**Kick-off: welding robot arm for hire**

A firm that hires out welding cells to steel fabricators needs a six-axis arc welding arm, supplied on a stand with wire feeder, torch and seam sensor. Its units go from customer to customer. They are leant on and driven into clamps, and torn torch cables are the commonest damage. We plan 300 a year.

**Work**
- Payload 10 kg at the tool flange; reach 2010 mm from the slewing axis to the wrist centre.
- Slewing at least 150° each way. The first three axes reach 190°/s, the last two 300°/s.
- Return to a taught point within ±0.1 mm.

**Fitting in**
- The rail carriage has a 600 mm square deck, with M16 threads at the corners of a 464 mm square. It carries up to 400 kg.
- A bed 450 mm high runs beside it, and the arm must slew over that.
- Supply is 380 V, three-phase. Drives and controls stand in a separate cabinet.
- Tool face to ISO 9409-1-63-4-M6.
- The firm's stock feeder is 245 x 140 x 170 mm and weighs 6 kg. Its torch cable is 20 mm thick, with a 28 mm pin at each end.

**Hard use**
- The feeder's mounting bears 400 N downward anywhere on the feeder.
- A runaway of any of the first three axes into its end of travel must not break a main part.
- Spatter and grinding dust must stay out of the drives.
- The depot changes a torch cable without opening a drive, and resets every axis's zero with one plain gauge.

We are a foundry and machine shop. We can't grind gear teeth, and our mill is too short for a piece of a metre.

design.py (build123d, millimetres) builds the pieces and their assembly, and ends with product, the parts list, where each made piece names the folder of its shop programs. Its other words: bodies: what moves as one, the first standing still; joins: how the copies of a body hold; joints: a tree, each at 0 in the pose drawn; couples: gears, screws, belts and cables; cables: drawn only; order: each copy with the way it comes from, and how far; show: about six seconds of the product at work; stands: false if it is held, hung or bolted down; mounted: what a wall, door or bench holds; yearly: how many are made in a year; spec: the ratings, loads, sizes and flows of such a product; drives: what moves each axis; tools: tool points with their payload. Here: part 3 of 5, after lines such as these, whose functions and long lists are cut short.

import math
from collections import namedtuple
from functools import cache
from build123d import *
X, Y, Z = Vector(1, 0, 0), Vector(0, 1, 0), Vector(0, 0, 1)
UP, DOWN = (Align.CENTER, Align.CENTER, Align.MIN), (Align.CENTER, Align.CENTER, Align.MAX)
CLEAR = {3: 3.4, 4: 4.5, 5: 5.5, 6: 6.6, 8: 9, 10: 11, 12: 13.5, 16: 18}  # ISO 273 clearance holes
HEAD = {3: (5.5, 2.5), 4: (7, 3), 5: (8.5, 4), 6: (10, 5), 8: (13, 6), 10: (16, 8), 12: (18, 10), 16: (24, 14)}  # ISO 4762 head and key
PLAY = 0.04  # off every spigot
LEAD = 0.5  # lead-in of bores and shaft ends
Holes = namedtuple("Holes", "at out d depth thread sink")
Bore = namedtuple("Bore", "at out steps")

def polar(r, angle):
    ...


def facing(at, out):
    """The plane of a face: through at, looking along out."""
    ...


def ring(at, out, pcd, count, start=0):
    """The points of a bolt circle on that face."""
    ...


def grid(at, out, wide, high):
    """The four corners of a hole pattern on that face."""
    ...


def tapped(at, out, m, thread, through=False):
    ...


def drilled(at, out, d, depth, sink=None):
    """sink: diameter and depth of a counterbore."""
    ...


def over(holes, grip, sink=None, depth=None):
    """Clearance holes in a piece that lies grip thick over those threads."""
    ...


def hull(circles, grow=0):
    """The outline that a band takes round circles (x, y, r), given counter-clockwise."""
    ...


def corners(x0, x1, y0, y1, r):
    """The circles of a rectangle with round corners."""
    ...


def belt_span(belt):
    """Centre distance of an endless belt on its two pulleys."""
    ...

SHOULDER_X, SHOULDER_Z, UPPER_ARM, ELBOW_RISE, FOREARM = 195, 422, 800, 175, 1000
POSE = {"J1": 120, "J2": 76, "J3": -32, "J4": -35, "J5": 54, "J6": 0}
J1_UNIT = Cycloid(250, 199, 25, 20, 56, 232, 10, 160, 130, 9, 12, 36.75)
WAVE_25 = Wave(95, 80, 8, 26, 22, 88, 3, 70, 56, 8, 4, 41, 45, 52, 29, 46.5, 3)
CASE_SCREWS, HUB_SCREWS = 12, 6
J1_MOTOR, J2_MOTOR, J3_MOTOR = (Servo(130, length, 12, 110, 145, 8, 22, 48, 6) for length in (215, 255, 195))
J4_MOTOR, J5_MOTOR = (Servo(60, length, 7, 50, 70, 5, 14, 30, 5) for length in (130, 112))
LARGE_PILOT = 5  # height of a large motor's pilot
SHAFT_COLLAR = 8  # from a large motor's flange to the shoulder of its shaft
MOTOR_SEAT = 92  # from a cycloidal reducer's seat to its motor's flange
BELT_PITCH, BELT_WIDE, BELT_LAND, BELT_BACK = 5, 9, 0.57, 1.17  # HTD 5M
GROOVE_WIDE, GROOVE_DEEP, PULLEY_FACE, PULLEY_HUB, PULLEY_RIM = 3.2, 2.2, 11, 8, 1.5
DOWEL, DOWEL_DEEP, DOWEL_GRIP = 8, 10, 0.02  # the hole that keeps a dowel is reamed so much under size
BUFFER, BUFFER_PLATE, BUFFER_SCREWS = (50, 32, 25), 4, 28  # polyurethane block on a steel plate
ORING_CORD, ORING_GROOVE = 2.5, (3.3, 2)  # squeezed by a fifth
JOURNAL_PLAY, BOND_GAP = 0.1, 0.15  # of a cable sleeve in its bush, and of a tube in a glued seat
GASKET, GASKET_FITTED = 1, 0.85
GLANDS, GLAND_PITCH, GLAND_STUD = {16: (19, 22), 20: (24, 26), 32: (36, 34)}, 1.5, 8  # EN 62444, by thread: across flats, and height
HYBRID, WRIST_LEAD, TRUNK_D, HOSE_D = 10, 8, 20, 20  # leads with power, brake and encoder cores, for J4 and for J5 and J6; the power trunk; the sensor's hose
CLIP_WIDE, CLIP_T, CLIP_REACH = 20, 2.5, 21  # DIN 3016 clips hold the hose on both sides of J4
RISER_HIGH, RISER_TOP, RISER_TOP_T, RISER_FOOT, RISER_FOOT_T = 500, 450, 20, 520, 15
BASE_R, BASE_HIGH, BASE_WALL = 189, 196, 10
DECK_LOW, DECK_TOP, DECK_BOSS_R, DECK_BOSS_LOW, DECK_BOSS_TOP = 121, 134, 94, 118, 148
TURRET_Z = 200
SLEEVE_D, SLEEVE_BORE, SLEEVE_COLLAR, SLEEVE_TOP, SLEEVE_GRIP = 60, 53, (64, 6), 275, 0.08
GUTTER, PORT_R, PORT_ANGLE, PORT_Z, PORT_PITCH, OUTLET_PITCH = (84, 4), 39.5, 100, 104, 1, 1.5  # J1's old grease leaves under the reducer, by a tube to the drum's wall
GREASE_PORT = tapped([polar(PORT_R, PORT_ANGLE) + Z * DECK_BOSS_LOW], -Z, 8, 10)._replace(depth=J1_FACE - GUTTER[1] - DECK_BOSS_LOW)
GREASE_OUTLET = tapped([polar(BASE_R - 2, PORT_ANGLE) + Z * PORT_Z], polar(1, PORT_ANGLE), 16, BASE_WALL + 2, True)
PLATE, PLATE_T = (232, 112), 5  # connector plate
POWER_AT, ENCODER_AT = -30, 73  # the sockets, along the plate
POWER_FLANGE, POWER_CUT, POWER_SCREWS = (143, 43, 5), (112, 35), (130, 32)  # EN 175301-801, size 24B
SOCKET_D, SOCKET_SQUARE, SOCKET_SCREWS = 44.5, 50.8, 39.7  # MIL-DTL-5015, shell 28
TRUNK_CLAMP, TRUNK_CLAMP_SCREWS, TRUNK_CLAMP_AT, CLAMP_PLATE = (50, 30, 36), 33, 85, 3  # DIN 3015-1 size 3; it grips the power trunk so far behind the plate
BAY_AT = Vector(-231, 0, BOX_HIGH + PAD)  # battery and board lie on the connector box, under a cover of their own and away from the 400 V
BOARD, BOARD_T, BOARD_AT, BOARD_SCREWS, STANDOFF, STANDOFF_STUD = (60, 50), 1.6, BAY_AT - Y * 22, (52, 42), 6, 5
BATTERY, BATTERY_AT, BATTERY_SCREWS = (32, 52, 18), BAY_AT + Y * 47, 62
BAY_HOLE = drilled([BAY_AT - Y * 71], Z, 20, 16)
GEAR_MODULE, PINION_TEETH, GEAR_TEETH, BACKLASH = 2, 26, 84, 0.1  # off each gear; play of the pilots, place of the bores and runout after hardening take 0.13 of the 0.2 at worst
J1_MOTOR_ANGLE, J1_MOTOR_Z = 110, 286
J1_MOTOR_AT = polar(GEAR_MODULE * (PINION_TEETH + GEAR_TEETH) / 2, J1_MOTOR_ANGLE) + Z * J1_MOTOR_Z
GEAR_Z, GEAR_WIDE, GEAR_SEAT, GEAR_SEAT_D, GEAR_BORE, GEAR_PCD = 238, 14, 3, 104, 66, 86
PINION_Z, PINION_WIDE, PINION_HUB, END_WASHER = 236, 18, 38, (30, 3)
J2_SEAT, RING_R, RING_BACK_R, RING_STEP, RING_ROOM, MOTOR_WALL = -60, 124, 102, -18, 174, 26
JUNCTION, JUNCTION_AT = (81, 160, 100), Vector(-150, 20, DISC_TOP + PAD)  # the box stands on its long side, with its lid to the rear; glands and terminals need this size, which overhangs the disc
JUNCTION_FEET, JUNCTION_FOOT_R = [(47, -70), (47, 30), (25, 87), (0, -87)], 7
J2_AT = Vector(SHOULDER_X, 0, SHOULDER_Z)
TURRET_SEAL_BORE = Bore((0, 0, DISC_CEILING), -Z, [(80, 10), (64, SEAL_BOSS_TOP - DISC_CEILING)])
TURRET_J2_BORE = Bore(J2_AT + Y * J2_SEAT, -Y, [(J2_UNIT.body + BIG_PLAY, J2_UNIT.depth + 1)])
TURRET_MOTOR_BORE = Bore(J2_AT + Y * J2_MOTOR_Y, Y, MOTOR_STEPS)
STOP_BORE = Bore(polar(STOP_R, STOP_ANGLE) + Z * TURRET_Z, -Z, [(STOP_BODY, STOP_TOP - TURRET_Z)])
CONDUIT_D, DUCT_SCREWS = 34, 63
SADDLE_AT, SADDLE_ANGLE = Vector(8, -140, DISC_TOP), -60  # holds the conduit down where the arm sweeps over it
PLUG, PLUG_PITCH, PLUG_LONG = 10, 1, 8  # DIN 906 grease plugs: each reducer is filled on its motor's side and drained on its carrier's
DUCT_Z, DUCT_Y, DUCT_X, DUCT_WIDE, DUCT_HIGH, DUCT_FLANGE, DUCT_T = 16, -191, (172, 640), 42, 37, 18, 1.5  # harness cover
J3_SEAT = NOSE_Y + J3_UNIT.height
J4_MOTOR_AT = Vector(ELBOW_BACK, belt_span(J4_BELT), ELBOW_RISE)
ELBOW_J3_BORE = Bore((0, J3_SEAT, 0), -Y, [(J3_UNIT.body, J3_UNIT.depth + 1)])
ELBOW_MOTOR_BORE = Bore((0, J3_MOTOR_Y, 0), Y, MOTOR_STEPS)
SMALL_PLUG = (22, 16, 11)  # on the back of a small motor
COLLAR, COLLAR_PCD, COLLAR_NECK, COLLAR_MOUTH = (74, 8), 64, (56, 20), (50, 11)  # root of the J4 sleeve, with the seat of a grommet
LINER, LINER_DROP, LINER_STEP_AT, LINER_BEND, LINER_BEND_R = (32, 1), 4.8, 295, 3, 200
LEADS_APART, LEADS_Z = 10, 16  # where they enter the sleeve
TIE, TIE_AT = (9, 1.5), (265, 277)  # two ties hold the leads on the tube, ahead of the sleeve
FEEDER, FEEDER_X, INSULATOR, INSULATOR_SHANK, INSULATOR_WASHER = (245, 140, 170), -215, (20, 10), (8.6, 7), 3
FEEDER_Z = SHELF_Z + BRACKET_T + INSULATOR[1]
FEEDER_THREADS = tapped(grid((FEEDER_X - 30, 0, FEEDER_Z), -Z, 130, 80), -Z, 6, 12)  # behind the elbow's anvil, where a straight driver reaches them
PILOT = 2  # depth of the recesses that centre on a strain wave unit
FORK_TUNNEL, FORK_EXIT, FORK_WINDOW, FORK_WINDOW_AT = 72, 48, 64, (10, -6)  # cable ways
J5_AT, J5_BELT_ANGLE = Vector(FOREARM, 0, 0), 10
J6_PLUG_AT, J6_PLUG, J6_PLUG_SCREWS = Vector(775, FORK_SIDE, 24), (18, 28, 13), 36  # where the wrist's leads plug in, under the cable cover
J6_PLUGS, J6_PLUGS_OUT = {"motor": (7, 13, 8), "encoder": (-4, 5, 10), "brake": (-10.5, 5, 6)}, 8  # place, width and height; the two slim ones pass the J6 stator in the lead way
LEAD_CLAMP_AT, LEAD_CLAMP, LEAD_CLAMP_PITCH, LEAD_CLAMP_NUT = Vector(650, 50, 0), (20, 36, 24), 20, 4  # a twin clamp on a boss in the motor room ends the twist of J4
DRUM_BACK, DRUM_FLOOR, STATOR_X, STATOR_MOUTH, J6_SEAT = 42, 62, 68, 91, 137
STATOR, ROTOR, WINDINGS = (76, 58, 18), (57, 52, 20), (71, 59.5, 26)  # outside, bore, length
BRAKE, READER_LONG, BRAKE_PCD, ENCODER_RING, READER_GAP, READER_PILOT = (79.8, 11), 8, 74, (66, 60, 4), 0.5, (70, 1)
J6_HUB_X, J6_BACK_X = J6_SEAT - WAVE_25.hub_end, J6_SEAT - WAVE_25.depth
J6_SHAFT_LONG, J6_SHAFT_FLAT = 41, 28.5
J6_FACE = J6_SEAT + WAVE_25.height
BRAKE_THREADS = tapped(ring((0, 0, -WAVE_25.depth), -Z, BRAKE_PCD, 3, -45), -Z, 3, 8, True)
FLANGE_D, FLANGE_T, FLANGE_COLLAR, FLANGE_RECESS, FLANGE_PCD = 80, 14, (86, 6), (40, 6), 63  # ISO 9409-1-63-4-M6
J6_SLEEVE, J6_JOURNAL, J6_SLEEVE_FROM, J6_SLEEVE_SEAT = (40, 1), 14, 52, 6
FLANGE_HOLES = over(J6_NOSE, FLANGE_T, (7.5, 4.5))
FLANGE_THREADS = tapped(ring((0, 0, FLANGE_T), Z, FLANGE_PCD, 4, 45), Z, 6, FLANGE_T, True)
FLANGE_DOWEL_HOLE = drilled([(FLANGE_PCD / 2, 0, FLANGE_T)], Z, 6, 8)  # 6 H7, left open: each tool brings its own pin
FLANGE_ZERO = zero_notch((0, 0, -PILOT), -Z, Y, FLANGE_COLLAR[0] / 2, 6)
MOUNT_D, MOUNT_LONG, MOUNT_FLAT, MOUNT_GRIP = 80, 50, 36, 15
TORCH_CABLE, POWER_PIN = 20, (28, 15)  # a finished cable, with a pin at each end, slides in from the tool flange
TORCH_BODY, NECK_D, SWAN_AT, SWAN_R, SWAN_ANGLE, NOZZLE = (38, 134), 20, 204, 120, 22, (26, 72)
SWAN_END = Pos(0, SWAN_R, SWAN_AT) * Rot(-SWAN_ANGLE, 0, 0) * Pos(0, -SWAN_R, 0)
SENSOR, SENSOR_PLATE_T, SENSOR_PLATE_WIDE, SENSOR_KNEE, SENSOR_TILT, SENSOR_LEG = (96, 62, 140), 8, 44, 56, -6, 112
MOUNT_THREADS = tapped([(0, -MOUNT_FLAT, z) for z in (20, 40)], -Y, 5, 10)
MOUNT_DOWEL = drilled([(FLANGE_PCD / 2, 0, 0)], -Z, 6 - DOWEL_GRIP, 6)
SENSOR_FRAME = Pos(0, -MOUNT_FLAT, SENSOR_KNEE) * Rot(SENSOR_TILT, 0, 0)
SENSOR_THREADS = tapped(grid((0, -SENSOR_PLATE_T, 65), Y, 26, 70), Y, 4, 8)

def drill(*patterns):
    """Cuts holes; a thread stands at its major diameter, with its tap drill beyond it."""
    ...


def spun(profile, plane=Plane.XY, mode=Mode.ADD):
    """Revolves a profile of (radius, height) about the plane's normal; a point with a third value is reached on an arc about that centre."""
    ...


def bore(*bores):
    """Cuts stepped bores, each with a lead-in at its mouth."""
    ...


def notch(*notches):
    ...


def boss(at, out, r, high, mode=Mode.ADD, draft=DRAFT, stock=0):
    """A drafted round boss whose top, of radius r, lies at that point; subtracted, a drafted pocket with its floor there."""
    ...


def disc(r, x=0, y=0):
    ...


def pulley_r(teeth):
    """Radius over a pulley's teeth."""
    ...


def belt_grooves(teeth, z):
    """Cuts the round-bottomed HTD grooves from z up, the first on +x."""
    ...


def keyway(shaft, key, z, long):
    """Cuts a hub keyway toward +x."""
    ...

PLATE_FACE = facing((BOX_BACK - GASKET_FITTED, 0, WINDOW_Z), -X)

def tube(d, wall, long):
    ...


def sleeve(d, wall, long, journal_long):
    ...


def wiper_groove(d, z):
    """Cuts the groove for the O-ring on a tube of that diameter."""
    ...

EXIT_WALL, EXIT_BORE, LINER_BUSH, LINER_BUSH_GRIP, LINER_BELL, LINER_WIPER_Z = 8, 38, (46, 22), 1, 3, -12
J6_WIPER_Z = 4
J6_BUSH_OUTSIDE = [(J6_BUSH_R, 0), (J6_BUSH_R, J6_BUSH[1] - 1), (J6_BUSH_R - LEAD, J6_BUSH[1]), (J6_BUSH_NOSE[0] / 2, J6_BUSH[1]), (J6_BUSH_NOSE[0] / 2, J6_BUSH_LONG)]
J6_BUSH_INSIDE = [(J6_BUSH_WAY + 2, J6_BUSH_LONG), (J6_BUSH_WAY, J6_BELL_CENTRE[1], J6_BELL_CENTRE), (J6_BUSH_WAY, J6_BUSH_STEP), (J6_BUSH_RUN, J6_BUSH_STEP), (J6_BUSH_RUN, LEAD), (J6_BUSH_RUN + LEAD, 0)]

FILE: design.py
def make_j6_bush():
    with BuildPart() as bush:
        spun(J6_BUSH_OUTSIDE + J6_BUSH_INSIDE)
        wiper_groove(J6_SLEEVE[0], J6_WIPER_Z)
    return bush.part


ROTOR_Z = J6_HUB_X - STATOR_X - STATOR[2] / 2 - ROTOR[2] / 2  # from the reducer's input to the magnet ring
RING_Z, J6_FLAT_FROM, J6_HUB_R = -0.5, 5, ENCODER_RING[1] / 2 - 0.02  # the encoder ring's shoulder; the flats that drive the brake disc
J6_SHAFT_OUTSIDE = [(J6_HUB_R + 1.5, -PILOT), (J6_HUB_R + 1.5, RING_Z), (J6_HUB_R, RING_Z), (J6_HUB_R, ROTOR_Z - 6), (J6_SHAFT_FLAT - 0.5, ROTOR_Z), (ROTOR[1] / 2 - 0.02, ROTOR_Z),
                    (ROTOR[1] / 2 - 0.02, J6_SHAFT_LONG - 0.3), (ROTOR[1] / 2 - 0.3, J6_SHAFT_LONG)]
J6_SHAFT_BORE = Bore((0, 0, -PILOT), -Z, [(WAVE_25.hub, PILOT), (WAVE_25.bore, J6_SHAFT_LONG + PILOT)])
J6_HUB_THREADS = tapped(ring((0, 0, 0), Z, WAVE_25.hub_pcd, HUB_SCREWS, 30), Z, WAVE_25.hub_screw, 5)
J6_SHAFT_HOLES = over(J6_HUB_THREADS, J6_SHAFT_LONG)


def make_j6_shaft():
    with BuildPart() as shaft:
        spun([(0, -PILOT), *J6_SHAFT_OUTSIDE, (0, J6_SHAFT_LONG)])
        bore(J6_SHAFT_BORE)
        drill(J6_SHAFT_HOLES)
        with Locations((0, 0, J6_FLAT_FROM)), PolarLocations(J6_SHAFT_FLAT + 2, 2):
            Box(4, 24, ROTOR_Z, align=UP, mode=Mode.SUBTRACT)
    return shaft.part


FLANGE_OUTSIDE = [(FLANGE_COLLAR[0] / 2, -PILOT), (FLANGE_COLLAR[0] / 2, FLANGE_COLLAR[1]), (FLANGE_D / 2 - PLAY / 2, FLANGE_COLLAR[1]), (FLANGE_D / 2 - PLAY / 2, FLANGE_T - LEAD), (FLANGE_D / 2 - LEAD, FLANGE_T)]
FLANGE_BACK_BORE = Bore((0, 0, -PILOT), -Z, [(WAVE_25.nose, PILOT), (J6_SLEEVE[0] + BOND_GAP, PILOT + J6_SLEEVE_SEAT), (J6_SLEEVE[0] - 2 * J6_SLEEVE[1], FLANGE_T + PILOT)])
FLANGE_FRONT_BORE = Bore((0, 0, FLANGE_T), Z, [FLANGE_RECESS])
J6_SLEEVE_LONG = J6_FACE + J6_SLEEVE_SEAT - J6_SLEEVE_FROM


def make_tool_flange():
    with BuildPart() as flange:
        spun([(0, -PILOT), *FLANGE_OUTSIDE, (0, FLANGE_T)])
        bore(FLANGE_BACK_BORE, FLANGE_FRONT_BORE)
        drill(FLANGE_HOLES, FLANGE_THREADS, FLANGE_DOWEL_HOLE)
        notch(FLANGE_ZERO)
    return flange.part


def make_j6_sleeve():
    return sleeve(*J6_SLEEVE, J6_SLEEVE_LONG, J6_JOURNAL)


def placed(frame, holes):
    """The same holes, seen from the frame that holds this one."""
    return holes._replace(at=[(frame * Pos(p)).position for p in holes.at], out=(frame * Pos(holes.out)).position - frame.position)


SENSOR_PLATE_FROM, SENSOR_PLATE_R = 8, 12
SENSOR_PLATE_HOLES = [over(MOUNT_THREADS, SENSOR_PLATE_T), placed(SENSOR_FRAME, over(SENSOR_THREADS, SENSOR_PLATE_T))]


def make_sensor_bracket():
    y, knee = -MOUNT_FLAT - SENSOR_PLATE_T / 2, SENSOR_KNEE - SENSOR_PLATE_T / 2 * math.tan(math.radians(SENSOR_TILT / 2))
    end = (SENSOR_FRAME * Pos(0, -SENSOR_PLATE_T / 2, SENSOR_LEG)).position
    with BuildPart() as bracket:
        with BuildSketch(Plane.YZ):
            with BuildLine():
                FilletPolyline((y, SENSOR_PLATE_FROM), (y, knee), (end.Y, end.Z), radius=SENSOR_PLATE_R + SENSOR_PLATE_T / 2)
            trace(line_width=SENSOR_PLATE_T)
        extrude(amount=SENSOR_PLATE_WIDE / 2, both=True)
        drill(*SENSOR_PLATE_HOLES)
    return bracket.part


# ======== Bought: fasteners and seals
def socket(key, top, deep):
    with Locations((0, 0, top)):
        extrude(Pos(0, 0, top) * Face(Wire.make_polygon([polar(key / math.sqrt(3), 60 * k) for k in range(6)])), deep, -Z, mode=Mode.SUBTRACT)


@cache
def make_screw(standard, m, long):
    """ISO 4762 cap, ISO 7380 button or ISO 4026 set screw, from its bearing face down."""
    head, key = HEAD[m]
    shank = [(0, -long), (m / 2 - 0.1 * m, -long), (m / 2, 0.1 * m - long), (m / 2, 0)]
    button = {4: 3.8, 5: 4.75, 8: 7}.get(m, 0)
    top, key = {"ISO4762": ([(head / 2, 0), (head / 2, 0.9 * m), (0.45 * head, m), (0, m)], key),
                "ISO7380": ([(button, 0), (button, 0.08 * m), (0.85 * button, 0.3 * m), (0.45 * button, 0.55 * m), (0, 0.55 * m)], 0.6 * m),
                "ISO4026": ([(0, 0)], m / 2)}[standard]
    with BuildPart() as screw:
        spun(shank + top)
        socket(key, top[-1][1], 0.4 * m)
    return screw.part


@cache
def make_dowel(d, long):
    with BuildPart() as pin:
        spun([(0, 0), (0.4 * d, 0), (d / 2, 0.1 * d), (d / 2, long - 0.1 * d), (0.4 * d, long), (0, long)])
    return pin.part


def key_seat(m):
    """Where the key lies in a motor's shaft, and its length."""
    long = {6: 28, 5: 20}[m.key]
    return Plane((m.shaft / 2 - m.key / 2 - 0.5, 0, m.shaft_end - 3 - long / 2), x_dir=Z, z_dir=X), long


@cache
def make_key(wide):
    plane, long = key_seat(J1_MOTOR if wide == J1_MOTOR.key else J4_MOTOR)
    with BuildPart() as key:
        with BuildSketch(plane):
            SlotOverall(long, wide)
        extrude(amount=wide)
    return key.part


def make_ring(outside, inside, long):
    return tube(outside, (outside - inside) / 2, long)


def case_ring(unit):
    """Bore of the O-ring under a reducer's flange."""
    return unit.body + 4


def make_o_ring(bore_d, cord=ORING_CORD):
    return Torus((bore_d + cord) / 2, cord / 2)


BUSH_GRIP, SEAL_RING = 0.08, (11.5, 8.2, 1)


def make_bush(outside, inside, long):
    """ISO 3547, wrapped; over size until it is pressed in."""
    r = (outside + BUSH_GRIP) / 2
    with BuildPart() as bush:
        spun([(inside / 2 + 0.3, 0), (r - 0.3, 0), (r, 0.8), (r, long - 0.8), (r - 0.3, long), (inside / 2 + 0.3, long), (inside / 2, long - 0.3), (inside / 2, 0.3)])
    return bush.part


# hole, length in it, over size, rim, and each cable's place and diameter
TRUNKS, BATTERY_LEAD = [(4, 8, TRUNK_D), (-2, -13, 12)], 4.5
TRUNK_GROMMET, BATTERY_GROMMET = (TURRET_SEAL_BORE.steps[-1][0], 6, 0.8, 3, TRUNKS), (BAY_HOLE.d, 8, 0.8, 2, [(0, 0, BATTERY_LEAD)])
COLLAR_GROMMET = COLLAR_MOUTH[0], COLLAR_MOUTH[1] - 1, 0.8, 2, [(0, LINER_DROP, LINER[0] - 0.4), *((s * LEADS_APART / 2, -LEADS_Z, WRIST_LEAD) for s in (-1, 1))]
# hole, length in it, over size, rim, and the free bore in which cables slide and twist
TORCH_GROMMET, SLEEVE_GUARD = (FORK_EXIT, EXIT_WALL, 2, 3, EXIT_BORE), (SLEEVE_BORE, 10, 0.8, 4, 44)


def make_grommet(hole, long, grip, rim, cables):
    """Slit, so that it goes round finished cables; its rim lies on z = 0."""
    r = (hole + grip) / 2
    with BuildPart() as grommet:
        spun([(0, 1.5), (hole / 2 + rim, 1.5), (hole / 2 + rim, 0), (r, 0), (r, 1 - long), (r - grip, -long), (0, -long)])
        for x, y, d in cables:
            with Locations((x, y)):
                Hole(d / 2)
    return grommet.part


def make_guide(hole, long, grip, rim, way):
    """An open grommet with a bell mouth; its rim lies on z = 0."""
    r, bell = (hole + grip) / 2, 6
    with BuildPart() as guide:
        spun([(way / 2, -long), (way / 2, 3 - bell), (way / 2 + bell, 3, (way / 2 + bell, 3 - bell)), (hole / 2 + rim, 3), (hole / 2 + rim, 0), (r, 0), (r, 1 - long), (r - grip, -long)])
    return guide.part


@cache
def make_earth_lug(palm, hole, thick, long, barrel):
    with BuildPart() as lug:
        extrude(hull([(0, 0, palm / 2), (8, 0, barrel / 2)]), thick, Z)
        Hole(hole / 2)
        spun([(0, 7), (barrel / 2 - 0.1, 7), (barrel / 2 - 0.1, long - palm / 2), (0, long - palm / 2)], facing((0, 0, barrel / 2), X))
    return lug.part


@cache
def make_insulator():
    r, shank = INSULATOR[0] / 2, INSULATOR_SHANK[0] / 2
    with BuildPart() as bush:
        spun([(CLEAR[6] / 2, 0), (r, 0), (r, INSULATOR[1]), (shank, INSULATOR[1]), (shank, INSULATOR[1] + INSULATOR_SHANK[1]), (CLEAR[6] / 2, INSULATOR[1] + INSULATOR_SHANK[1])])
    return bush.part


@cache
def make_lip_seal(shaft, outside, wide):
    """DIN 3760 A; its open side faces the grease at +z."""
    r, h = shaft / 2, (outside - shaft) / 2
    case = [(0.93, 0), (1, 0.1), (1, 0.9), (0.93, 1), (0.76, 1), (0.72, 0.95), (0.72, 0.28)]
    lip = [(0.3, 0.28), (0.25, 0.42), (0.4, 0.56), (0.4, 0.88), (0.23, 0.95), (0, 0.72), (0.205, 0.28), (0.22, 0)]
    with BuildPart() as seal:
        spun([(r + a * h, b * wide) for a, b in case] + [(r + a * wide, b * wide) for a, b in lip])
    return seal.part


def make_bearing_ring(size, outer):
    bore_d, outside, wide = size
    middle, ball = (bore_d + outside) / 2, 0.27 * (outside - bore_d)
    with BuildPart() as race:
        add(make_ring(outside, middle + 0.6 * ball, wide) if outer else make_ring(middle - 0.6 * ball, bore_d, wide))
        if outer:
            with Locations((0, 0, wide / 2)), PolarLocations(middle / 2, 20):
                Sphere(ball / 2)
            with Locations((0, 0, 0.3), (0, 0, wide - 0.9)):  # seals
                add(make_ring(middle + 0.6 * ball, middle - 0.6 * ball + 0.2, 0.6))
        else:
            with Locations((0, 0, wide / 2)):
                Torus(middle / 2, ball / 2 + 0.02, mode=Mode.SUBTRACT)
    return race.part


@cache
def make_grease_plug():
    with BuildPart() as plug:
        Cylinder(PLUG / 2, PLUG_LONG, align=DOWN)
        socket(5, 0, 4)
    return plug.part


@cache
def make_buffer():
    long, wide, high = BUFFER
    with BuildPart() as block:
        Box(long, wide, BUFFER_PLATE, align=UP)
        extrude(block.faces().sort_by(Axis.Z)[-1], high - BUFFER_PLATE, taper=3)
        drill(drilled([(s * BUFFER_SCREWS / 2, 0, high) for s in (-1, 1)], Z, CLEAR[6], high, (10.5, high - BUFFER_PLATE)))
    return block.part


def hexagon(across, low, high):
    extrude(Pos(0, 0, low) * Face(Wire.make_polygon([polar(across / math.sqrt(3), 60 * k) for k in range(6)])), high - low, Z)


GREASE_TUBE, PORT_ARM, OUTLET_INSIDE, FITTING_STUD = 8, 22, 24, 8


def make_grease_elbow():
    drop = DECK_BOSS_LOW - PORT_Z
    with BuildPart() as fitting:
        spun([(0, -FITTING_STUD), (GREASE_PORT.d / 2, -FITTING_STUD), (GREASE_PORT.d / 2, 0), (6.5, 0), (6.5, drop + 7), (0, drop + 7)])
        boss((PORT_ARM, 0, drop), X, 6, PORT_ARM, draft=0)
        drill(drilled([(0, 0, -FITTING_STUD)], -Z, 5, FITTING_STUD + drop), drilled([(PORT_ARM, 0, drop)], X, GREASE_TUBE - 2, PORT_ARM))
    return fitting.part


def make_grease_outlet():
    r = GREASE_OUTLET.d / 2
    with BuildPart() as fitting:
        spun([(0, -OUTLET_INSIDE), (6.5, -OUTLET_INSIDE), (6.5, -BASE_WALL), (r, -BASE_WALL), (r, 15), (r - 1, 16), (0, 16)])  # socket, thread and cap
        hexagon(19, 1.5, 7)
        drill(drilled([(0, 0, -OUTLET_INSIDE)], -Z, GREASE_TUBE - 2, OUTLET_INSIDE + 12))
    return fitting.part


# ======== Bought: cycloidal reducers. The case seats on z = 0, the carrier's face looks up.
CARRIER_T, BACK_PLATE_T, CYCLOID_LOBES = 26, 9, 39


def pin_ring_r(unit):
    return unit.body / 2 - 11


def cycloid_threads(unit):
    return tapped(ring((0, 0, unit.height), Z, unit.nose_pcd, unit.nose_screws, 0 if unit.nose_screws % 2 else 180 / unit.nose_screws), Z, unit.nose_screw, 22, True)


def make_cycloid_case(unit):
    r, land = unit.body / 2 - PLAY / 2, (case_ring(unit) + ORING_CORD - ORING_GROOVE[0]) / 2
    with BuildPart() as case:
        spun([(pin_ring_r(unit), -unit.depth), (r - 1, -unit.depth), (r, 1 - unit.depth), (r, 0), (land, 0), (land, ORING_GROOVE[1]), (land + ORING_GROOVE[0], ORING_GROOVE[1]),
              (land + ORING_GROOVE[0], 0), (unit.flange / 2, 0), (unit.flange / 2, unit.thick - 1), (unit.flange / 2 - 1, unit.thick), (r, unit.thick), (r, unit.height - 7), (pin_ring_r(unit), unit.height - 7)])
        drill(drilled(ring((0, 0, unit.thick), Z, unit.pcd, CASE_SCREWS, 15), Z, CLEAR[unit.screw], unit.thick))
    return case.part


def carrier_posts(unit, grow=0, mode=Mode.ADD):
    """The three posts and three crankshafts that pass through the discs."""
    with Locations((0, 0, -unit.depth)), PolarLocations(0.68 * pin_ring_r(unit), 6):
        Cylinder(0.14 * pin_ring_r(unit) + grow, unit.depth + unit.height - CARRIER_T, align=UP, mode=mode)


def make_cycloid_carrier(unit):
    r, nose, way = pin_ring_r(unit) - 0.1, unit.nose / 2 - PLAY / 2, 39.5 if unit is J1_UNIT else 13.8  # grease passes round the input
    with BuildPart() as carrier:
        spun([(way, unit.height - CARRIER_T), (r, unit.height - CARRIER_T), (r, unit.height - 7), (nose, unit.height - 7), (nose, unit.height - 1), (nose - 1, unit.height), (way, unit.height)])
        spun([(way, -unit.depth), (r, -unit.depth), (r, BACK_PLATE_T - unit.depth), (way, BACK_PLATE_T - unit.depth)])
        carrier_posts(unit)
        drill(cycloid_threads(unit), drilled([(-unit.nose_pcd / 2, 0, unit.height)], Z, DOWEL - DOWEL_GRIP, 8))
    return carrier.part

def make_cycloid_discs(unit):
    """Two lobed discs, half a lobe apart."""
    low, r = BACK_PLATE_T - unit.depth, pin_ring_r(unit)
    thick = (unit.height - CARRIER_T - low) / 2
    crests = [polar(r - 2.2 - 1.7 * (0, 1, 0, -1)[k % 4], 90 * k / CYCLOID_LOBES) for k in range(4 * CYCLOID_LOBES + 1)]
    outline = Face(Wire([Edge.make_three_point_arc(*crests[k:k + 3]) for k in range(0, 4 * CYCLOID_LOBES, 2)]))
    with BuildPart() as discs:
        extrude([Pos(0, 0, low + k * thick) * Rot(0, 0, 180 * k / CYCLOID_LOBES) * outline for k in (0, 1)], thick, Z)
        Hole(40 if unit is J1_UNIT else 14)
        carrier_posts(unit, 0, Mode.SUBTRACT)
    return discs.part


DRAW_GRIP = 15


def make_cycloid_input(unit):
    """The input gear of J2 or J3; its hub takes the motor's shaft and key, and a screw draws it on."""
    end = SHAFT_COLLAR - MOTOR_SEAT
    with BuildPart() as shaft:
        spun([(0, end), (19, end), (20, end + 2), (20, -unit.depth - 1), (12, -unit.depth - 1), (12, unit.height - CARRIER_T + 8), (0, unit.height - CARRIER_T + 8)])
        bore(Bore((0, 0, end), -Z, [(J2_MOTOR.shaft, J2_MOTOR.shaft_end - SHAFT_COLLAR + 2)]))
        keyway(J2_MOTOR.shaft, J2_MOTOR.key, end, J2_MOTOR.shaft_end - SHAFT_COLLAR)
        tip = unit.height - CARRIER_T + 8
        drill(drilled([(0, 0, tip)], Z, CLEAR[8], tip - end, (15, tip + MOTOR_SEAT - J2_MOTOR.shaft_end - DRAW_GRIP)))
    return shaft.part


J1_INPUT_FACE = TURRET_Z - GEAR_Z - GEAR_SEAT
J1_INPUT_THREADS = tapped(ring((0, 0, J1_INPUT_FACE), -Z, GEAR_PCD, HUB_SCREWS), -Z, 5, 8, True)


def make_j1_input():
    """The hollow input gear of J1, with the flange for the centre gear."""
    with BuildPart() as shaft:
        spun([(32, J1_INPUT_FACE), (GEAR_SEAT_D / 2 - PLAY / 2, J1_INPUT_FACE), (GEAR_SEAT_D / 2 - PLAY / 2, J1_INPUT_FACE + 8), (38, J1_INPUT_FACE + 8), (38, J1_UNIT.height - 12), (32, J1_UNIT.height - 12)])
        low, high = BACK_PLATE_T - J1_UNIT.depth + 0.1, J1_UNIT.height - CARRIER_T - 0.1
        spun([(37, low), (39.8, low), (39.8, high), (37, high)])  # between its two bearings
        drill(J1_INPUT_THREADS)
    return shaft.part


# ======== Bought: hollow strain wave units, laid out alike
def wave_threads(unit):
    """In the output, and in the end of the input shaft."""
    return (tapped(ring((0, 0, unit.height), Z, unit.nose_pcd, unit.nose_screws), Z, unit.nose_screw, unit.nose_screw + 4, True),
            tapped(ring((0, 0, -unit.hub_end), -Z, unit.hub_pcd, HUB_SCREWS), -Z, unit.hub_screw, unit.hub_screw + 2, True))


@cache
def make_wave_housing(unit):
    r = unit.body / 2 - PLAY / 2
    with BuildPart() as case:
        spun([(unit.hub / 2 + 0.2, -unit.depth), (r - 0.8, -unit.depth), (r, 0.8 - unit.depth), (r, 0), (unit.flange / 2, 0), (unit.flange / 2, unit.thick), (r, unit.thick), (r, unit.height - 3.8),
              (r - 0.8, unit.height - 3), (unit.nose / 2 + 0.1, unit.height - 3), (unit.nose / 2 + 0.1, 2), (unit.shaft / 2 + 0.2, 2), (unit.shaft / 2 + 0.2, 4 - unit.depth), (unit.hub / 2 + 0.2, 4 - unit.depth)])
        if unit is WAVE_25:
            drill(BRAKE_THREADS, drilled([(0, 0, -unit.depth)], -Z, *READER_PILOT))
        drill(drilled(ring((0, 0, unit.thick), Z, unit.pcd, CASE_SCREWS), Z, CLEAR[unit.screw], unit.thick))
    return case.part


@cache
def make_wave_output(unit):
    r = unit.nose / 2 - PLAY / 2
    with BuildPart() as output:
        spun([(unit.shaft / 2 + 0.2, 2.3), (r, 2.3), (r, unit.height - 0.3), (r - 0.3, unit.height), (unit.shaft / 2 + 0.2, unit.height)])
        drill(wave_threads(unit)[0])
    return output.part


@cache
def make_wave_input(unit):
    r = unit.hub / 2 - PLAY / 2
    with BuildPart() as shaft:
        spun([(unit.bore / 2, -unit.hub_end), (r, -unit.hub_end), (r, 3.6 - unit.depth), (unit.shaft / 2, 3.6 - unit.depth), (unit.shaft / 2, unit.height - 0.5), (unit.bore / 2, unit.height - 0.5)])
        drill(wave_threads(unit)[1])
    return shaft.part


# ======== Bought: AC servo motors with brake and encoder. The flange seats on z = 0, the shaft looks up.
def servo_levels(m):
    """Down the motor: the ends of the windings, of the brake, and of the stator housing."""
    return -m.thick - 3, -0.56 * m.length, -0.6 * m.length, -0.74 * m.length, -0.78 * m.length


def servo_plugs(m):
    """Mouths of the power and the encoder plug of a large motor."""
    return Vector(0, m.frame / 2 + 24, -0.66 * m.length), Vector(0, m.frame / 2 + 12, -0.89 * m.length)


def make_servo_housing(m):
    half, notch, back = m.frame / 2, m.pcd / 8 ** 0.5 - HEAD[m.screw][0] / 2 - 2, servo_levels(m)[4]
    with BuildPart() as case:
        with BuildSketch():
            Rectangle(m.frame, m.frame)
            Circle(0.66 * m.frame, mode=Mode.INTERSECT)
        extrude(amount=-m.thick)
        with BuildSketch(Plane.XY.offset(-m.thick)):
            Rectangle(m.frame, m.frame)
            with GridLocations(2 * (notch + half), 2 * (notch + half), 2, 2):
                RectangleRounded(m.frame, m.frame, m.screw, mode=Mode.SUBTRACT)
            if m.frame > 100:
                with PolarLocations(half, 4), GridLocations(1, 14, 1, 5):  # cooling ribs
                    Rectangle(7, 6, mode=Mode.SUBTRACT)
        extrude(amount=back + m.thick)
        spun([(0, back), (0.43 * m.frame, back), (0.42 * m.frame, 5 - m.length), (0.42 * m.frame - 5, -m.length), (0, -m.length)])
        Cylinder(m.pilot / 2 - PLAY / 2, LARGE_PILOT if m.frame > 100 else 3, align=UP)
        if m.frame > 100:
            for at, r in zip(servo_plugs(m), (14, 10)):
                boss(at, Y, r, 30)
        else:
            with Locations((0, 0, -m.length)):
                Box(*SMALL_PLUG, align=DOWN)
        spun([(0, 6), (m.shaft / 2 + 3.2, 6), (m.shaft / 2 + 3.2, -m.thick), (0.38 * m.frame, -m.thick), (0.38 * m.frame, back + 2), (m.shaft / 2 + 0.2, back + 2), (m.shaft / 2 + 0.2, back - 3),
              (0.35 * m.frame, back - 3), (0.35 * m.frame, 4 - m.length), (0, 4 - m.length)], mode=Mode.SUBTRACT)
        drill(drilled(ring((0, 0, 0), Z, m.pcd, 4, 45), Z, CLEAR[m.screw], m.thick))
    return case.part


def make_servo_windings(m):
    top, low = servo_levels(m)[:2]
    with BuildPart() as stator:
        spun([(0.23 * m.frame + 0.5, low), (0.38 * m.frame, low), (0.38 * m.frame, top), (0.23 * m.frame + 0.5, top)])
    return stator.part


def make_servo_brake(m):
    top, low = servo_levels(m)[2:4]
    with BuildPart() as brake:
        spun([(m.shaft / 2 + 0.3, low), (0.38 * m.frame, low), (0.38 * m.frame, top), (m.shaft / 2 + 0.3, top)])
    return brake.part


def make_servo_encoder(m):
    top = servo_levels(m)[4] - 3
    with BuildPart() as encoder:
        spun([(0, top - 12), (0.3 * m.frame, top - 12), (0.3 * m.frame, top), (m.shaft / 2 + 0.3, top), (m.shaft / 2 + 0.3, top - 9), (0, top - 9)])
    return encoder.part


SHAFT_END_THREAD = tapped([(0, 0, J1_MOTOR.shaft_end)], Z, 8, 19, True)


def make_servo_rotor(m):
    top, low, _, _, back = servo_levels(m)
    r, collar = m.shaft / 2 - 0.005, SHAFT_COLLAR if m.frame > 100 else 4
    plane, long = key_seat(m)
    with BuildPart() as rotor:
        spun([(0, back - 11), (r, back - 11), (r, low + 4), (0.23 * m.frame, low + 4), (0.23 * m.frame, top - 4), (r + 3, top - 4), (r + 3, collar), (r, collar), (r, m.shaft_end - LEAD), (r - LEAD, m.shaft_end), (0, m.shaft_end)])
        with BuildSketch(plane):
            SlotOverall(long, m.key)
        extrude(amount=m.key, mode=Mode.SUBTRACT)
        if m.frame > 100:
            drill(SHAFT_END_THREAD)
    return rotor.part


# ======== Bought: belts and motor pulleys
MOTOR_PULLEY_HUB = 28
MOTOR_PULLEY_THREAD = tapped([(0, MOTOR_PULLEY_HUB / 2, PULLEY_HUB / 2)], Y, 4, 8, True)


def make_motor_pulley(teeth):
    r, low = pulley_r(teeth), PULLEY_HUB + PULLEY_RIM
    with BuildPart() as pulley:
        spun([(0, 0), (MOTOR_PULLEY_HUB / 2, 0), (MOTOR_PULLEY_HUB / 2, PULLEY_HUB), (r + 2.5, PULLEY_HUB), (r + 2.5, low), (r, low), (r, low + PULLEY_FACE),
              (r + 2.5, low + PULLEY_FACE), (r + 2.5, low + PULLEY_FACE + PULLEY_RIM), (0, low + PULLEY_FACE + PULLEY_RIM)])
        belt_grooves(teeth, low)
        Hole(J4_MOTOR.shaft / 2)
        keyway(J4_MOTOR.shaft, J4_MOTOR.key, 0, 30)
        drill(MOTOR_PULLEY_THREAD)
    return pulley.part


def belt_point(belt, s, h):
    """The point s along the belt, clockwise from the top of the motor's pulley, and h outside its cords."""
    r1, r2 = (n * BELT_PITCH / math.tau for n in (belt.driver, belt.driven))
    span = belt_span(belt)
    a = math.asin((r1 - r2) / span)
    run, wrap = span * math.cos(a), r2 * (math.pi - 2 * a)
    if s < run:
        return Vector((r1 + h) * math.sin(a) + s * math.cos(a), (r1 + h) * math.cos(a) - s * math.sin(a))
    if s < run + wrap:
        return X * span + polar(r2 + h, math.degrees(math.pi / 2 - a - (s - run) / r2))
    if s < 2 * run + wrap:
        s -= run + wrap
        return Vector(span + (r2 + h) * math.sin(a) - s * math.cos(a), -(r2 + h) * math.cos(a) - s * math.sin(a))
    return polar(r1 + h, math.degrees(a - math.pi / 2 - (s - 2 * run - wrap) / r1))


def belt_phases(belt):
    """The angles at which a belt tooth lies on the motor's pulley and on the driven one."""
    teeth = [belt_point(belt, (k + 0.5) * BELT_PITCH, 0) for k in range(belt.teeth)]
    first, second = min(teeth, key=lambda p: p.X), max(teeth, key=lambda p: p.X) - X * belt_span(belt)
    return [math.degrees(math.atan2(p.Y, p.X)) for p in (first, second)]


def make_belt(belt):
    tooth = [(-1.5, 0), (-1.3, 1.1), (-0.6, 1.9), (0.6, 1.9), (1.3, 1.1), (1.5, 0)]
    inside = [belt_point(belt, (k + 0.5) * BELT_PITCH + u, -BELT_LAND - deep) for k in range(belt.teeth) for u, deep in tooth]
    back = hull([(x, 0, n * BELT_PITCH / math.tau + BELT_BACK) for x, n in ((0, belt.driver), (belt_span(belt), belt.driven))])
    with BuildPart() as loop:
        extrude(Face(back.outer_wire(), [Wire.make_polygon(inside)]), BELT_WIDE / 2, Z, both=True)
    return loop.part


# ======== Bought: encoder and brake of J6. They stand on z = 0, the back of the reducer.
DISC_AT, DISC_T, DISC_D, LEAD_FLAT = 11, 3, 68, 38
READER_R, BRAKE_TOP = ENCODER_RING[0] / 2 + READER_GAP, READER_LONG + BRAKE[1]
BRAKE_HOLES = drilled(ring((0, 0, BRAKE_TOP), Z, BRAKE_PCD, 3, 60), Z, CLEAR[3], BRAKE_TOP, (6, 4))


def lead_flat():
    """The side on which their leads leave, into the drum's lead way."""
    split(bisect_by=Plane.YZ.offset(LEAD_FLAT), keep=Keep.BOTTOM)


def make_j6_brake():
    way, pocket, spigot = J6_HUB_R + 0.5, DISC_D / 2 + 0.2, READER_R - PLAY / 2
    with BuildPart() as brake:
        spun([(way, READER_LONG - 1), (spigot, READER_LONG - 1), (spigot, READER_LONG), (BRAKE[0] / 2, READER_LONG), (BRAKE[0] / 2, BRAKE_TOP - LEAD), (BRAKE[0] / 2 - LEAD, BRAKE_TOP), (way, BRAKE_TOP),
              (way, DISC_AT + DISC_T + 0.1), (pocket, DISC_AT + DISC_T + 0.1), (pocket, DISC_AT - 0.1), (way, DISC_AT - 0.1)])
        lead_flat()
        drill(BRAKE_HOLES)
    return brake.part


def make_j6_brake_disc():
    with BuildPart() as lining:
        with BuildSketch(Plane.XY.offset(DISC_AT)):
            Circle(J6_HUB_R + 0.07)
            Rectangle(2 * J6_SHAFT_FLAT + 0.1, DISC_D, mode=Mode.INTERSECT)
        bore_shape = extrude(amount=DISC_T, mode=Mode.PRIVATE)
        with Locations((0, 0, DISC_AT)):
            Cylinder(DISC_D / 2, DISC_T, align=UP)
        add(bore_shape, mode=Mode.SUBTRACT)
    return lining.part


def make_j6_reader():
    spigot = (READER_PILOT[0] - PLAY) / 2
    with BuildPart() as reader:
        spun([(READER_R, 0.2 - READER_PILOT[1]), (spigot, 0.2 - READER_PILOT[1]), (spigot, 0), (BRAKE[0] / 2, 0), (BRAKE[0] / 2, READER_LONG), (READER_R, READER_LONG)])
        lead_flat()
        drill(BRAKE_HOLES)
    return reader.part


def make_j6_windings():
    over_stack = (WINDINGS[2] - STATOR[2]) / 2
    with BuildPart() as coils:
        with Locations((0, 0, -over_stack), (0, 0, STATOR[2])):
            add(make_ring(*WINDINGS[:2], over_stack))
    return coils.part


# ======== Bought: connectors, battery, junction box and clamps
SOCKET_FLANGE, SOCKET_INSIDE, POWER_INSIDE, POWER_HIGH = 3, 50, 30, 28


def make_power_socket():
    long, wide, thick = POWER_FLANGE
    modules = corners(1 - POWER_CUT[0] / 2, POWER_CUT[0] / 2 - 1, 1 - POWER_CUT[1] / 2, POWER_CUT[1] / 2 - 1, 3)
    with BuildPart() as connector:
        extrude(hull(corners(-long / 2, long / 2, -wide / 2, wide / 2, 4)), thick)
        extrude(hull(modules, 4.5), POWER_HIGH)
        extrude(hull(modules), -POWER_INSIDE)
        with Locations((0, 0, 18)), GridLocations(84, 1, 2, 1):
            Cylinder(3, wide + 8, rotation=(90, 0, 0))  # pegs for the plug's levers
        extrude(Pos(0, 0, 12) * hull(modules), POWER_HIGH, mode=Mode.SUBTRACT)
        for x, across, rows, d in ((-38, 2, 3, 4), (-6, 4, 4, 2.5), (30, 3, 4, 1.6)):  # J1 and J2; J3 to J6; brakes
            with Locations((x, 0, 12)), GridLocations(d + 5, d + 5, across, rows):
                Cylinder(d / 2, 10, align=UP)
        with Locations((POWER_CUT[0] / 2 - 4, 9, 12)):
            Cylinder(2, 14, align=UP)  # key
        drill(drilled(grid((0, 0, thick), Z, *POWER_SCREWS), Z, CLEAR[4], thick))
    return connector.part


def make_socket():
    with BuildPart() as connector:
        half, r = SOCKET_SQUARE / 2, SOCKET_D / 2
        extrude(hull(corners(-half, half, -half, half, 4)), SOCKET_FLANGE)
        spun([(0, -SOCKET_INSIDE), (r - 4, -SOCKET_INSIDE), (r - 4, -38), (r, -34), (r, 22), (r - 2.5, 22), (r - 2.5, 8), (0, 8)])  # cable clamp, shell, mouth
        with Locations((0, 0, 8)):
            with GridLocations(4.4, 4.4, 6, 6):
                Cylinder(0.8, 8, align=UP)
            with Locations((0, SOCKET_D / 2 - 3, 0)):
                Box(3, 3, 12, align=UP)  # key
        drill(drilled(grid((0, 0, SOCKET_FLANGE), Z, SOCKET_SCREWS, SOCKET_SCREWS), Z, CLEAR[3], SOCKET_FLANGE))
    return connector.part


STANDOFF_THREAD = tapped([(0, 0, STANDOFF)], Z, 3, 5, True)


@cache
def make_standoff():
    with BuildPart() as pillar:
        with BuildSketch():
            RegularPolygon(2.75, 6, major_radius=False)
        extrude(amount=STANDOFF)
        Cylinder(1.5, STANDOFF_STUD, align=DOWN)
        drill(STANDOFF_THREAD)
    return pillar.part


def make_battery():
    with BuildPart() as holder:
        Box(BATTERY[0], BATTERY[1], 9, align=UP)
        Box(10, BATTERY_SCREWS + 8, 3, align=UP)
        with Locations(*((x, 0, BATTERY[2] - 7.25) for x in (-7.75, 7.75))):
            Cylinder(7.25, 50, rotation=(90, 0, 0))
        drill(drilled([(0, s * BATTERY_SCREWS / 2, 3) for s in (-1, 1)], Z, CLEAR[3], 3))
    return holder.part


JUNCTION_FOOT, JUNCTION_WALL, JUNCTION_LID, JUNCTION_R, CONDUIT_BEND = 4, 4, 14, 6, (26, 40)  # the conduit's elbow: from the wall to its axis, and on to its mouth
Entry = namedtuple("Entry", "at out thread cable")
JUNCTION_ENTRIES = {"power": Entry(Vector(JUNCTION[0] / 2, -9, 68), X, 32, TRUNK_D), "encoders": Entry(Vector(JUNCTION[0] / 2, -45, 60), X, 20, TRUNKS[1][2]),
                    "conduit": Entry(Vector(8, -JUNCTION[1] / 2, 31), -Y, 32, CONDUIT_D),
                    **{name: Entry(Vector(x, JUNCTION[1] / 2, z), Y, thread, d) for name, x, z, thread, d in
                       (("J1 power", -8, 46, 16, 10), ("J1 encoder", 22, 46, 16, 7), ("J2 power", -8, 78, 20, 12), ("J2 encoder", 22, 78, 16, 7))}}
ENTRY_THREADS = [Holes([e.at], e.out, e.thread, JUNCTION_WALL, JUNCTION_WALL, None) for e in JUNCTION_ENTRIES.values()]
TERMINALS = [(-55, 16, 5, 2), (30, 12, 3.5, 3)]  # plug-in blocks for 32 power and 36 encoder cores: place, poles in a tier, pitch, tiers
LID_SEAM = JUNCTION_LID - JUNCTION[0] / 2


def junction_shell(keep):
    """The box or its lid, on either side of their seam."""
    with BuildPart() as shell:
        Box(*JUNCTION, align=UP)
        fillet(shell.edges().filter_by(Axis.X), JUNCTION_R)
        with Locations((0, 0, JUNCTION_WALL)):
            Box(*(size - 2 * JUNCTION_WALL for size in JUNCTION), align=UP, mode=Mode.SUBTRACT)
        split(bisect_by=Plane.YZ.offset(LID_SEAM), keep=keep)
        chamfer(shell.faces().filter_by(Plane.YZ).sort_by_distance((LID_SEAM, 0, 0))[0].outer_wire().edges(), 0.6)
    return shell.part


def make_junction_box():
    with BuildPart() as box:
        add(junction_shell(Keep.TOP))
        for x, y in JUNCTION_FEET:
            inward = (x - 8, y) if x > JUNCTION[0] / 2 else (x, y - math.copysign(8, y))
            extrude(hull([(*p, JUNCTION_FOOT_R) for p in ((x, y), inward)]), JUNCTION_FOOT, Z)
        for y, poles, pitch, tiers in TERMINALS:
            for tier in range(tiers):
                with Locations((JUNCTION[0] / 2 - JUNCTION_WALL, y, JUNCTION_WALL + 11 * tier)):
                    Box(30 - 7 * tier, poles * pitch, 11, align=(Align.MAX, Align.MIN, Align.MIN))
        drill(*ENTRY_THREADS, drilled([(x, y, JUNCTION_FOOT) for x, y in JUNCTION_FEET], Z, CLEAR[5], JUNCTION_FOOT))
    return box.part


def make_junction_lid():
    back = (-JUNCTION[0] / 2, 0, JUNCTION[2] / 2)
    with BuildPart() as lid:
        add(junction_shell(Keep.BOTTOM))
        fillet(lid.faces().sort_by(Axis.X)[0].edges(), 3)
        for p in grid(back, -X, JUNCTION[1] - 18, JUNCTION[2] - 18):  # heads of its captive screws
            boss(p - X * 2, -X, 3.5, 2.5, draft=20)
    return lid.part


def make_conduit_elbow():
    """Its thread turns in the body; the conduit leaves toward +x."""
    r, (rise, reach) = CONDUIT_D / 2 + 3, CONDUIT_BEND
    with BuildPart() as elbow:
        hexagon(GLANDS[32][0], 0, 5)
        spun([(0, -GLAND_STUD), (16, -GLAND_STUD), (16, rise), (0, rise)])
        with Locations((0, 0, rise)):
            Sphere(r - 1)
        boss((reach, 0, rise), X, r, reach - 14, draft=0)
        boss((reach - 1, 0, rise), X, r - 2, reach - 1, draft=0)
        drill(drilled([(0, 0, -GLAND_STUD)], -Z, 26, GLAND_STUD + rise + 6), drilled([(reach, 0, rise)], X, 25, reach + 6))
    return elbow.part


def make_trunk_clamp():
    """Two halves and their cover plate; the trunk runs along y."""
    long, wide, high = TRUNK_CLAMP
    with BuildPart() as clamp:
        extrude(hull(corners(-long / 2, long / 2, -wide / 2, wide / 2, 5)), high + CLAMP_PLATE)
        drill(drilled([(0, wide / 2, high / 2)], Y, TRUNK_D, wide), drilled([(s * TRUNK_CLAMP_SCREWS / 2, 0, high + CLAMP_PLATE) for s in (-1, 1)], Z, CLEAR[5], high + CLAMP_PLATE))
    return clamp.part


LEAD_CLAMP_HIGH = LEAD_CLAMP[2] + LEAD_CLAMP_NUT
LEAD_CLAMP_THREAD = tapped([(0, 0, LEAD_CLAMP[2])], -Z, 6, LEAD_CLAMP_NUT, True)


def make_lead_clamp():
    """Two halves and their nut plate; the leads run along x."""
    wide, long, high = LEAD_CLAMP
    with BuildPart() as clamp:
        extrude(hull(corners(-wide / 2, wide / 2, -long / 2, long / 2, 4)), LEAD_CLAMP_HIGH)
        drill(drilled([(wide / 2, s * LEAD_CLAMP_PITCH / 2, high / 2) for s in (-1, 1)], X, WRIST_LEAD, wide), drilled([(0, 0, 0)], -Z, CLEAR[6], high), LEAD_CLAMP_THREAD)
    return clamp.part


TIED_AT = polar((LINER[0] + WRIST_LEAD) / 2, 77)  # a lead on the liner, from the liner's axis


@cache
def make_tie():
    bundle = [(0, 0, LINER[0] / 2), *((s * TIED_AT.X, TIED_AT.Y, WRIST_LEAD / 2) for s in (1, -1))]
    with BuildPart() as tie:
        extrude(Face(hull(bundle, TIE[1]).outer_wire(), [hull(bundle).outer_wire()]), TIE[0], Z)
        with Locations((0, -LINER[0] / 2 - TIE[1] - 2, 0)):
            Box(9, 5, TIE[0], align=UP)  # its head
    return tie.part


CLIP_EYE = Vector(0, CLIP_REACH, HOSE_D / 2 + CLIP_T)


@cache
def make_hose_clip():
    """The hose runs along x."""
    with BuildPart() as clip:
        with BuildSketch(Plane.YZ):
            with Locations((CLIP_EYE.Y, CLIP_EYE.Z)):
                Circle(CLIP_EYE.Z)
            Polygon((-8, 0), (CLIP_EYE.Y, 0), (CLIP_EYE.Y, CLIP_T + 1), (8, CLIP_T), (-8, CLIP_T), align=None)
            with Locations((CLIP_EYE.Y, CLIP_EYE.Z)):
                Circle(HOSE_D / 2, mode=Mode.SUBTRACT)
        extrude(amount=CLIP_WIDE / 2, both=True)
        drill(drilled([(0, 0, CLIP_T)], Z, CLEAR[6], CLIP_T))
    return clip.part


CLAMP_WIDE, BREAKOUT_LONG = 20, 26


@cache
def make_saddle(breakout=False):
    """A two-hole saddle for the conduit; the upper one ends it in a moulded breakout."""
    r = CONDUIT_D / 2
    with BuildPart() as saddle:
        Box(CLAMP_WIDE, DUCT_SCREWS + 14, DUCT_T, align=UP)
        for grow, mode in ((DUCT_T, Mode.ADD), (0, Mode.SUBTRACT)):
            Box(CLAMP_WIDE, 2 * (r + grow), r, align=UP, mode=mode)
            with Locations((0, 0, r)):
                Cylinder(r + grow, CLAMP_WIDE, rotation=(0, 90, 0), mode=mode)
        if breakout:
            spun([(0, 0), (r + 0.5, 0), (r + 0.5, BREAKOUT_LONG), (0, BREAKOUT_LONG)], facing((0, 0, r + 0.5), X))
        split(bisect_by=Plane.XY)
        drill(drilled([(0, s * DUCT_SCREWS / 2, DUCT_T) for s in (-1, 1)], Z, CLEAR[5], DUCT_T))
    return saddle.part


@cache
def make_gland(thread, cable):
    r, (across, high) = thread / 2, GLANDS[thread]
    with BuildPart() as gland:
        hexagon(across, 0, 5)
        spun([(0, -GLAND_STUD), (r, -GLAND_STUD), (r, 5), (r + 1, 5), (r + 1, high - 4), (r - 1, high), (0, high)])
        Hole(cable / 2)
    return gland.part


COUPLING_ENDS, COUPLING_FOOT = (-40, 32), 3
COUPLINGS = {"J5": (-11, 30), "J6": (-11, 52), "J4": (11, 19), "J3 power": (11, 41), "J3 encoder": (11, 63)}  # across and above the foot


def make_lead_coupling():
    start, end = COUPLING_ENDS
    with BuildPart() as coupling:
        Box(24, DUCT_SCREWS + 14, COUPLING_FOOT, align=UP)
        Box(COUPLING_FOOT, 48, 76, align=UP)
        for y, z in COUPLINGS.values():  # boot, plug with its nut, and socket
            spun([(0, start), (6, start), (8, start + 16), (9, start + 16), (9, -13), (10, -13), (10, -3), (9, -3), (9, end - 8), (7, end), (0, end)], facing((0, y, z), X))
        drill(drilled([(0, s * DUCT_SCREWS / 2, COUPLING_FOOT) for s in (-1, 1)], Z, CLEAR[5], COUPLING_FOOT))
    return coupling.part


def make_j6_plug():
    with BuildPart() as plug:
        Box(*J6_PLUG, align=UP)
        Box(8, J6_PLUG_SCREWS + 8, COUPLING_FOOT, align=UP)
        for y, wide, high in J6_PLUGS.values():
            with Locations((0, y, J6_PLUG[2] / 2)):
                Box(J6_PLUG[0] / 2 + J6_PLUGS_OUT, wide, high, align=(Align.MIN, Align.CENTER, Align.CENTER))
        drill(drilled([(0, s * J6_PLUG_SCREWS / 2, COUPLING_FOOT) for s in (-1, 1)], Z, CLEAR[3], COUPLING_FOOT))
    return plug.part


# ======== Bought: wire feeder, torch and seam sensor
FEEDER_SOCKET = 14
FEEDER_OUTLET = Vector(FEEDER[0] / 2 + FEEDER_SOCKET + POWER_PIN[1], 0, ELBOW_RISE - LINER_DROP - FEEDER_Z)
FEEDER_INLETS = [Vector(-FEEDER[0] / 2 - 45, 0, 60), Vector(-FEEDER[0] / 2 - 25, -38, 105), Vector(-FEEDER[0] / 2 - 20, -40, 24)]  # wire, welding current, sensor lines
FEEDER_OWN_THREADS = placed(Pos(-FEEDER_X, 0, -FEEDER_Z), FEEDER_THREADS)


def make_feeder():
    long, wide, high = FEEDER
    with BuildPart() as feeder:
        with BuildSketch(Plane.XZ):
            Polygon((-long / 2, 0), (long / 2, 0), (long / 2, high - 60), (long / 2 - 40, high - 14), (30 - long / 2, high - 14), (-long / 2, high - 40), align=None)
        extrude(amount=wide / 2, both=True)
        fillet(feeder.edges(), 6)
        extrude(Pos(0, 0, high - 16) * hull(corners(-85, 60, -45, 45, 12)), 16, taper=15)  # lid over the pressure arms
        extrude(Plane.XZ.offset(wide / 2) * hull(corners(-100, 95, 20, high - 52, 10)), 3, taper=20)  # door of the drive rolls
        boss((78, -wide / 2 - 9, 68), -Y, 9, 7)  # its catch
        boss((15, wide / 2 + 26, 72), Y, 40, 27, draft=4)  # gear motor
        with Locations((-75, wide / 2, 75)), Locations(*((0, 0, 12 * k) for k in range(-3, 4))):
            Box(50, 4, 5, mode=Mode.SUBTRACT)  # vents
        for at, r in zip(FEEDER_INLETS, (10, 14, 13)):
            boss(at, -X, r, -at.X - long / 2 + 2, draft=6)
        boss(FEEDER_OUTLET - X * POWER_PIN[1], X, 24, FEEDER_SOCKET + 2)  # torch socket
        boss(FEEDER_OUTLET + Vector(-POWER_PIN[1] - FEEDER_SOCKET / 2, 30, 0), Y, 5, 8, draft=0)  # its clamp screw
        boss(FEEDER_OUTLET, X, POWER_PIN[0] / 2, POWER_PIN[1] + 1, draft=0)  # the cable's rear pin
        drill(FEEDER_OWN_THREADS)
    return feeder.part


MOUNT_HOLES = drilled([p + Z * (MOUNT_LONG - FLANGE_T) for p in FLANGE_THREADS.at], Z, CLEAR[6], MOUNT_LONG, (11, MOUNT_LONG - MOUNT_GRIP))


def make_torch_mount():
    """With the cable's front pin in it."""
    r, pilot = MOUNT_D / 2, FLANGE_RECESS[0] / 2 - PLAY / 2
    with BuildPart() as mount:
        spun([(0, -POWER_PIN[1]), (POWER_PIN[0] / 2, -POWER_PIN[1]), (POWER_PIN[0] / 2, -4), (pilot - LEAD, -4), (pilot, LEAD - 4), (pilot, 0), (r, 0), (r, 10), (r - 2, 11), (r - 2, 13), (r, 14), (r, MOUNT_LONG - 3), (r - 3, MOUNT_LONG), (0, MOUNT_LONG)])
        with Locations((0, -MOUNT_FLAT - 5, 0)):
            Box(MOUNT_D, 10, MOUNT_LONG, align=UP, mode=Mode.SUBTRACT)
        drill(MOUNT_HOLES, MOUNT_THREADS, MOUNT_DOWEL)
    return mount.part


SWAN_STRAIGHT = 20


def make_torch_neck():
    r, long = TORCH_BODY[0] / 2, TORCH_BODY[1]
    with BuildPart() as neck:
        spun([(0, MOUNT_LONG), (r, MOUNT_LONG), (r, long - 26), (r - 3, long - 24), (r - 3, long - 4), (NECK_D / 2, long), (NECK_D / 2, SWAN_AT), (0, SWAN_AT)])
        revolve(Pos(0, 0, SWAN_AT) * disc(NECK_D / 2), Axis((0, SWAN_R, SWAN_AT), -X), SWAN_ANGLE)
        extrude(SWAN_END * disc(NECK_D / 2), SWAN_STRAIGHT)
    return neck.part


def make_torch_nozzle():
    r, long = NOZZLE[0] / 2, NOZZLE[1]
    with BuildPart() as nozzle:
        spun([(0, 0), (r, 0), (r, long - 24), (r - 3.5, long), (r - 5, long), (r - 3, long - 26), (4, long - 26), (3, long - 2), (0.6, long - 2), (0.6, long + 14), (0, long + 14)])  # with contact tip and wire
    return nozzle.part


SENSOR_FROM = 10
SENSOR_PLUG = Vector(34.5, 14 - SENSOR_PLATE_T, SENSOR_FROM + 20)


def make_seam_sensor():
    middle = -SENSOR_PLATE_T - SENSOR[1] / 2
    with BuildPart() as sensor:
        with Locations((0, middle, SENSOR_FROM)):
            Box(*SENSOR, align=UP)
        chamfer(sensor.edges(), 4)
        with Locations((-22, middle, SENSOR_FROM + SENSOR[2]), (22, middle, SENSOR_FROM + SENSOR[2])):
            Cylinder(13, 6, mode=Mode.SUBTRACT)  # laser and camera windows
        with Locations((0, middle + SENSOR[1] / 2 - 6, SENSOR_FROM + SENSOR[2] - 1)):
            Box(SENSOR[0] - 10, 2, 22, align=UP)  # spatter shield
        boss(SENSOR_PLUG, Y, 11, 18)
        drill(SENSOR_THREADS)
    return sensor.part


def at(frame, point, out, spin=0):
    """The place of a piece whose z axis stands on that face of a link."""
    return frame * facing(point, out).location * Rot(0, 0, spin)


def spot(frame, *point):
    return [round(v, 3) for v in (frame * Pos(*point)).position]


def way(frame, direction):
    return [round(v, 6) for v in (frame * Pos(direction)).position - frame.position]


def on(frame, holes, lift=0):
    return [at(frame, p + holes.out * lift, holes.out) for p in holes.at]


TURRET = Pos(0, 0, RISER_HIGH)
BASE = TURRET * Rot(0, 0, -POSE["J1"])
ARM = TURRET * Pos(J2_AT) * Rot(0, POSE["J2"] - 90, 0)
ELBOW = ARM * Pos(UPPER_ARM, 0, 0) * Rot(0, 90 + POSE["J3"], 0)
FORE = ELBOW * Pos(0, 0, ELBOW_RISE) * Rot(POSE["J4"], 0, 0)
WRIST = FORE * Pos(J5_AT) * Rot(0, POSE["J5"], 0)
FLANGE = at(WRIST, (J6_FACE, 0, 0), X, POSE["J6"])
TOOL = FLANGE * Pos(0, 0, FLANGE_T)
TORCH_TIP = TOOL * SWAN_END * Pos(0, 0, SWAN_STRAIGHT)

PANEL = BASE * PLATE_FACE.location
BOARD_PLACE, BATTERY_PLACE = at(BASE, BOARD_AT + Z * STANDOFF, Z, 90), BASE * Pos(BATTERY_AT)
BAY_PLACE, POWER_PLACE = BASE * Pos(BAY_AT + Z * GASKET_FITTED), PANEL * Pos(POWER_AT, 0, PLATE_T)
PORT_PLACE, OUTLET_PLACE = at(BASE, GREASE_PORT.at[0], -Z, -PORT_ANGLE), on(BASE, GREASE_OUTLET)[0]
STOP_PLACE, SADDLE_PLACE = TURRET * Pos(STOP_BORE.at), at(TURRET, SADDLE_AT, Z, SADDLE_ANGLE)

J1_CASE_AT, J1_CARRIER_AT = (at(frame, (0, 0, TURRET_Z), -Z) for frame in (TURRET, BASE))
J1_INPUT_AT = J1_CASE_AT * Rot(0, 0, -J1_MOTOR_ANGLE)
GEAR_AT = at(TURRET, (0, 0, GEAR_Z), Z, J1_MOTOR_ANGLE)
PINION_SPIN = J1_MOTOR_ANGLE + 180 + 180 / PINION_TEETH
PINION_AT = at(TURRET, (J1_MOTOR_AT.X, J1_MOTOR_AT.Y, PINION_Z), Z, PINION_SPIN)
J1_STATOR, J1_ROTOR = (at(TURRET, J1_MOTOR_AT, -Z, -spin) for spin in (J1_MOTOR_ANGLE + 90, PINION_SPIN))
J2_CASE_AT, J2_CARRIER_AT = at(TURRET, TURRET_J2_BORE.at, -Y), at(ARM, (0, J2_SEAT, 0), -Y)
J2_STATOR = at(TURRET, TURRET_MOTOR_BORE.at, -Y)
J3_CASE_AT, J3_CARRIER_AT = at(ELBOW, ELBOW_J3_BORE.at, -Y, 15), at(ARM, (UPPER_ARM, J3_SEAT, 0), -Y)
J3_STATOR, J3_INPUT_AT = (at(ELBOW, b.at, -Y, 90) for b in (ELBOW_MOTOR_BORE, ELBOW_J3_BORE))
J4_STATOR = at(ELBOW, J4_MOTOR_AT, -X)
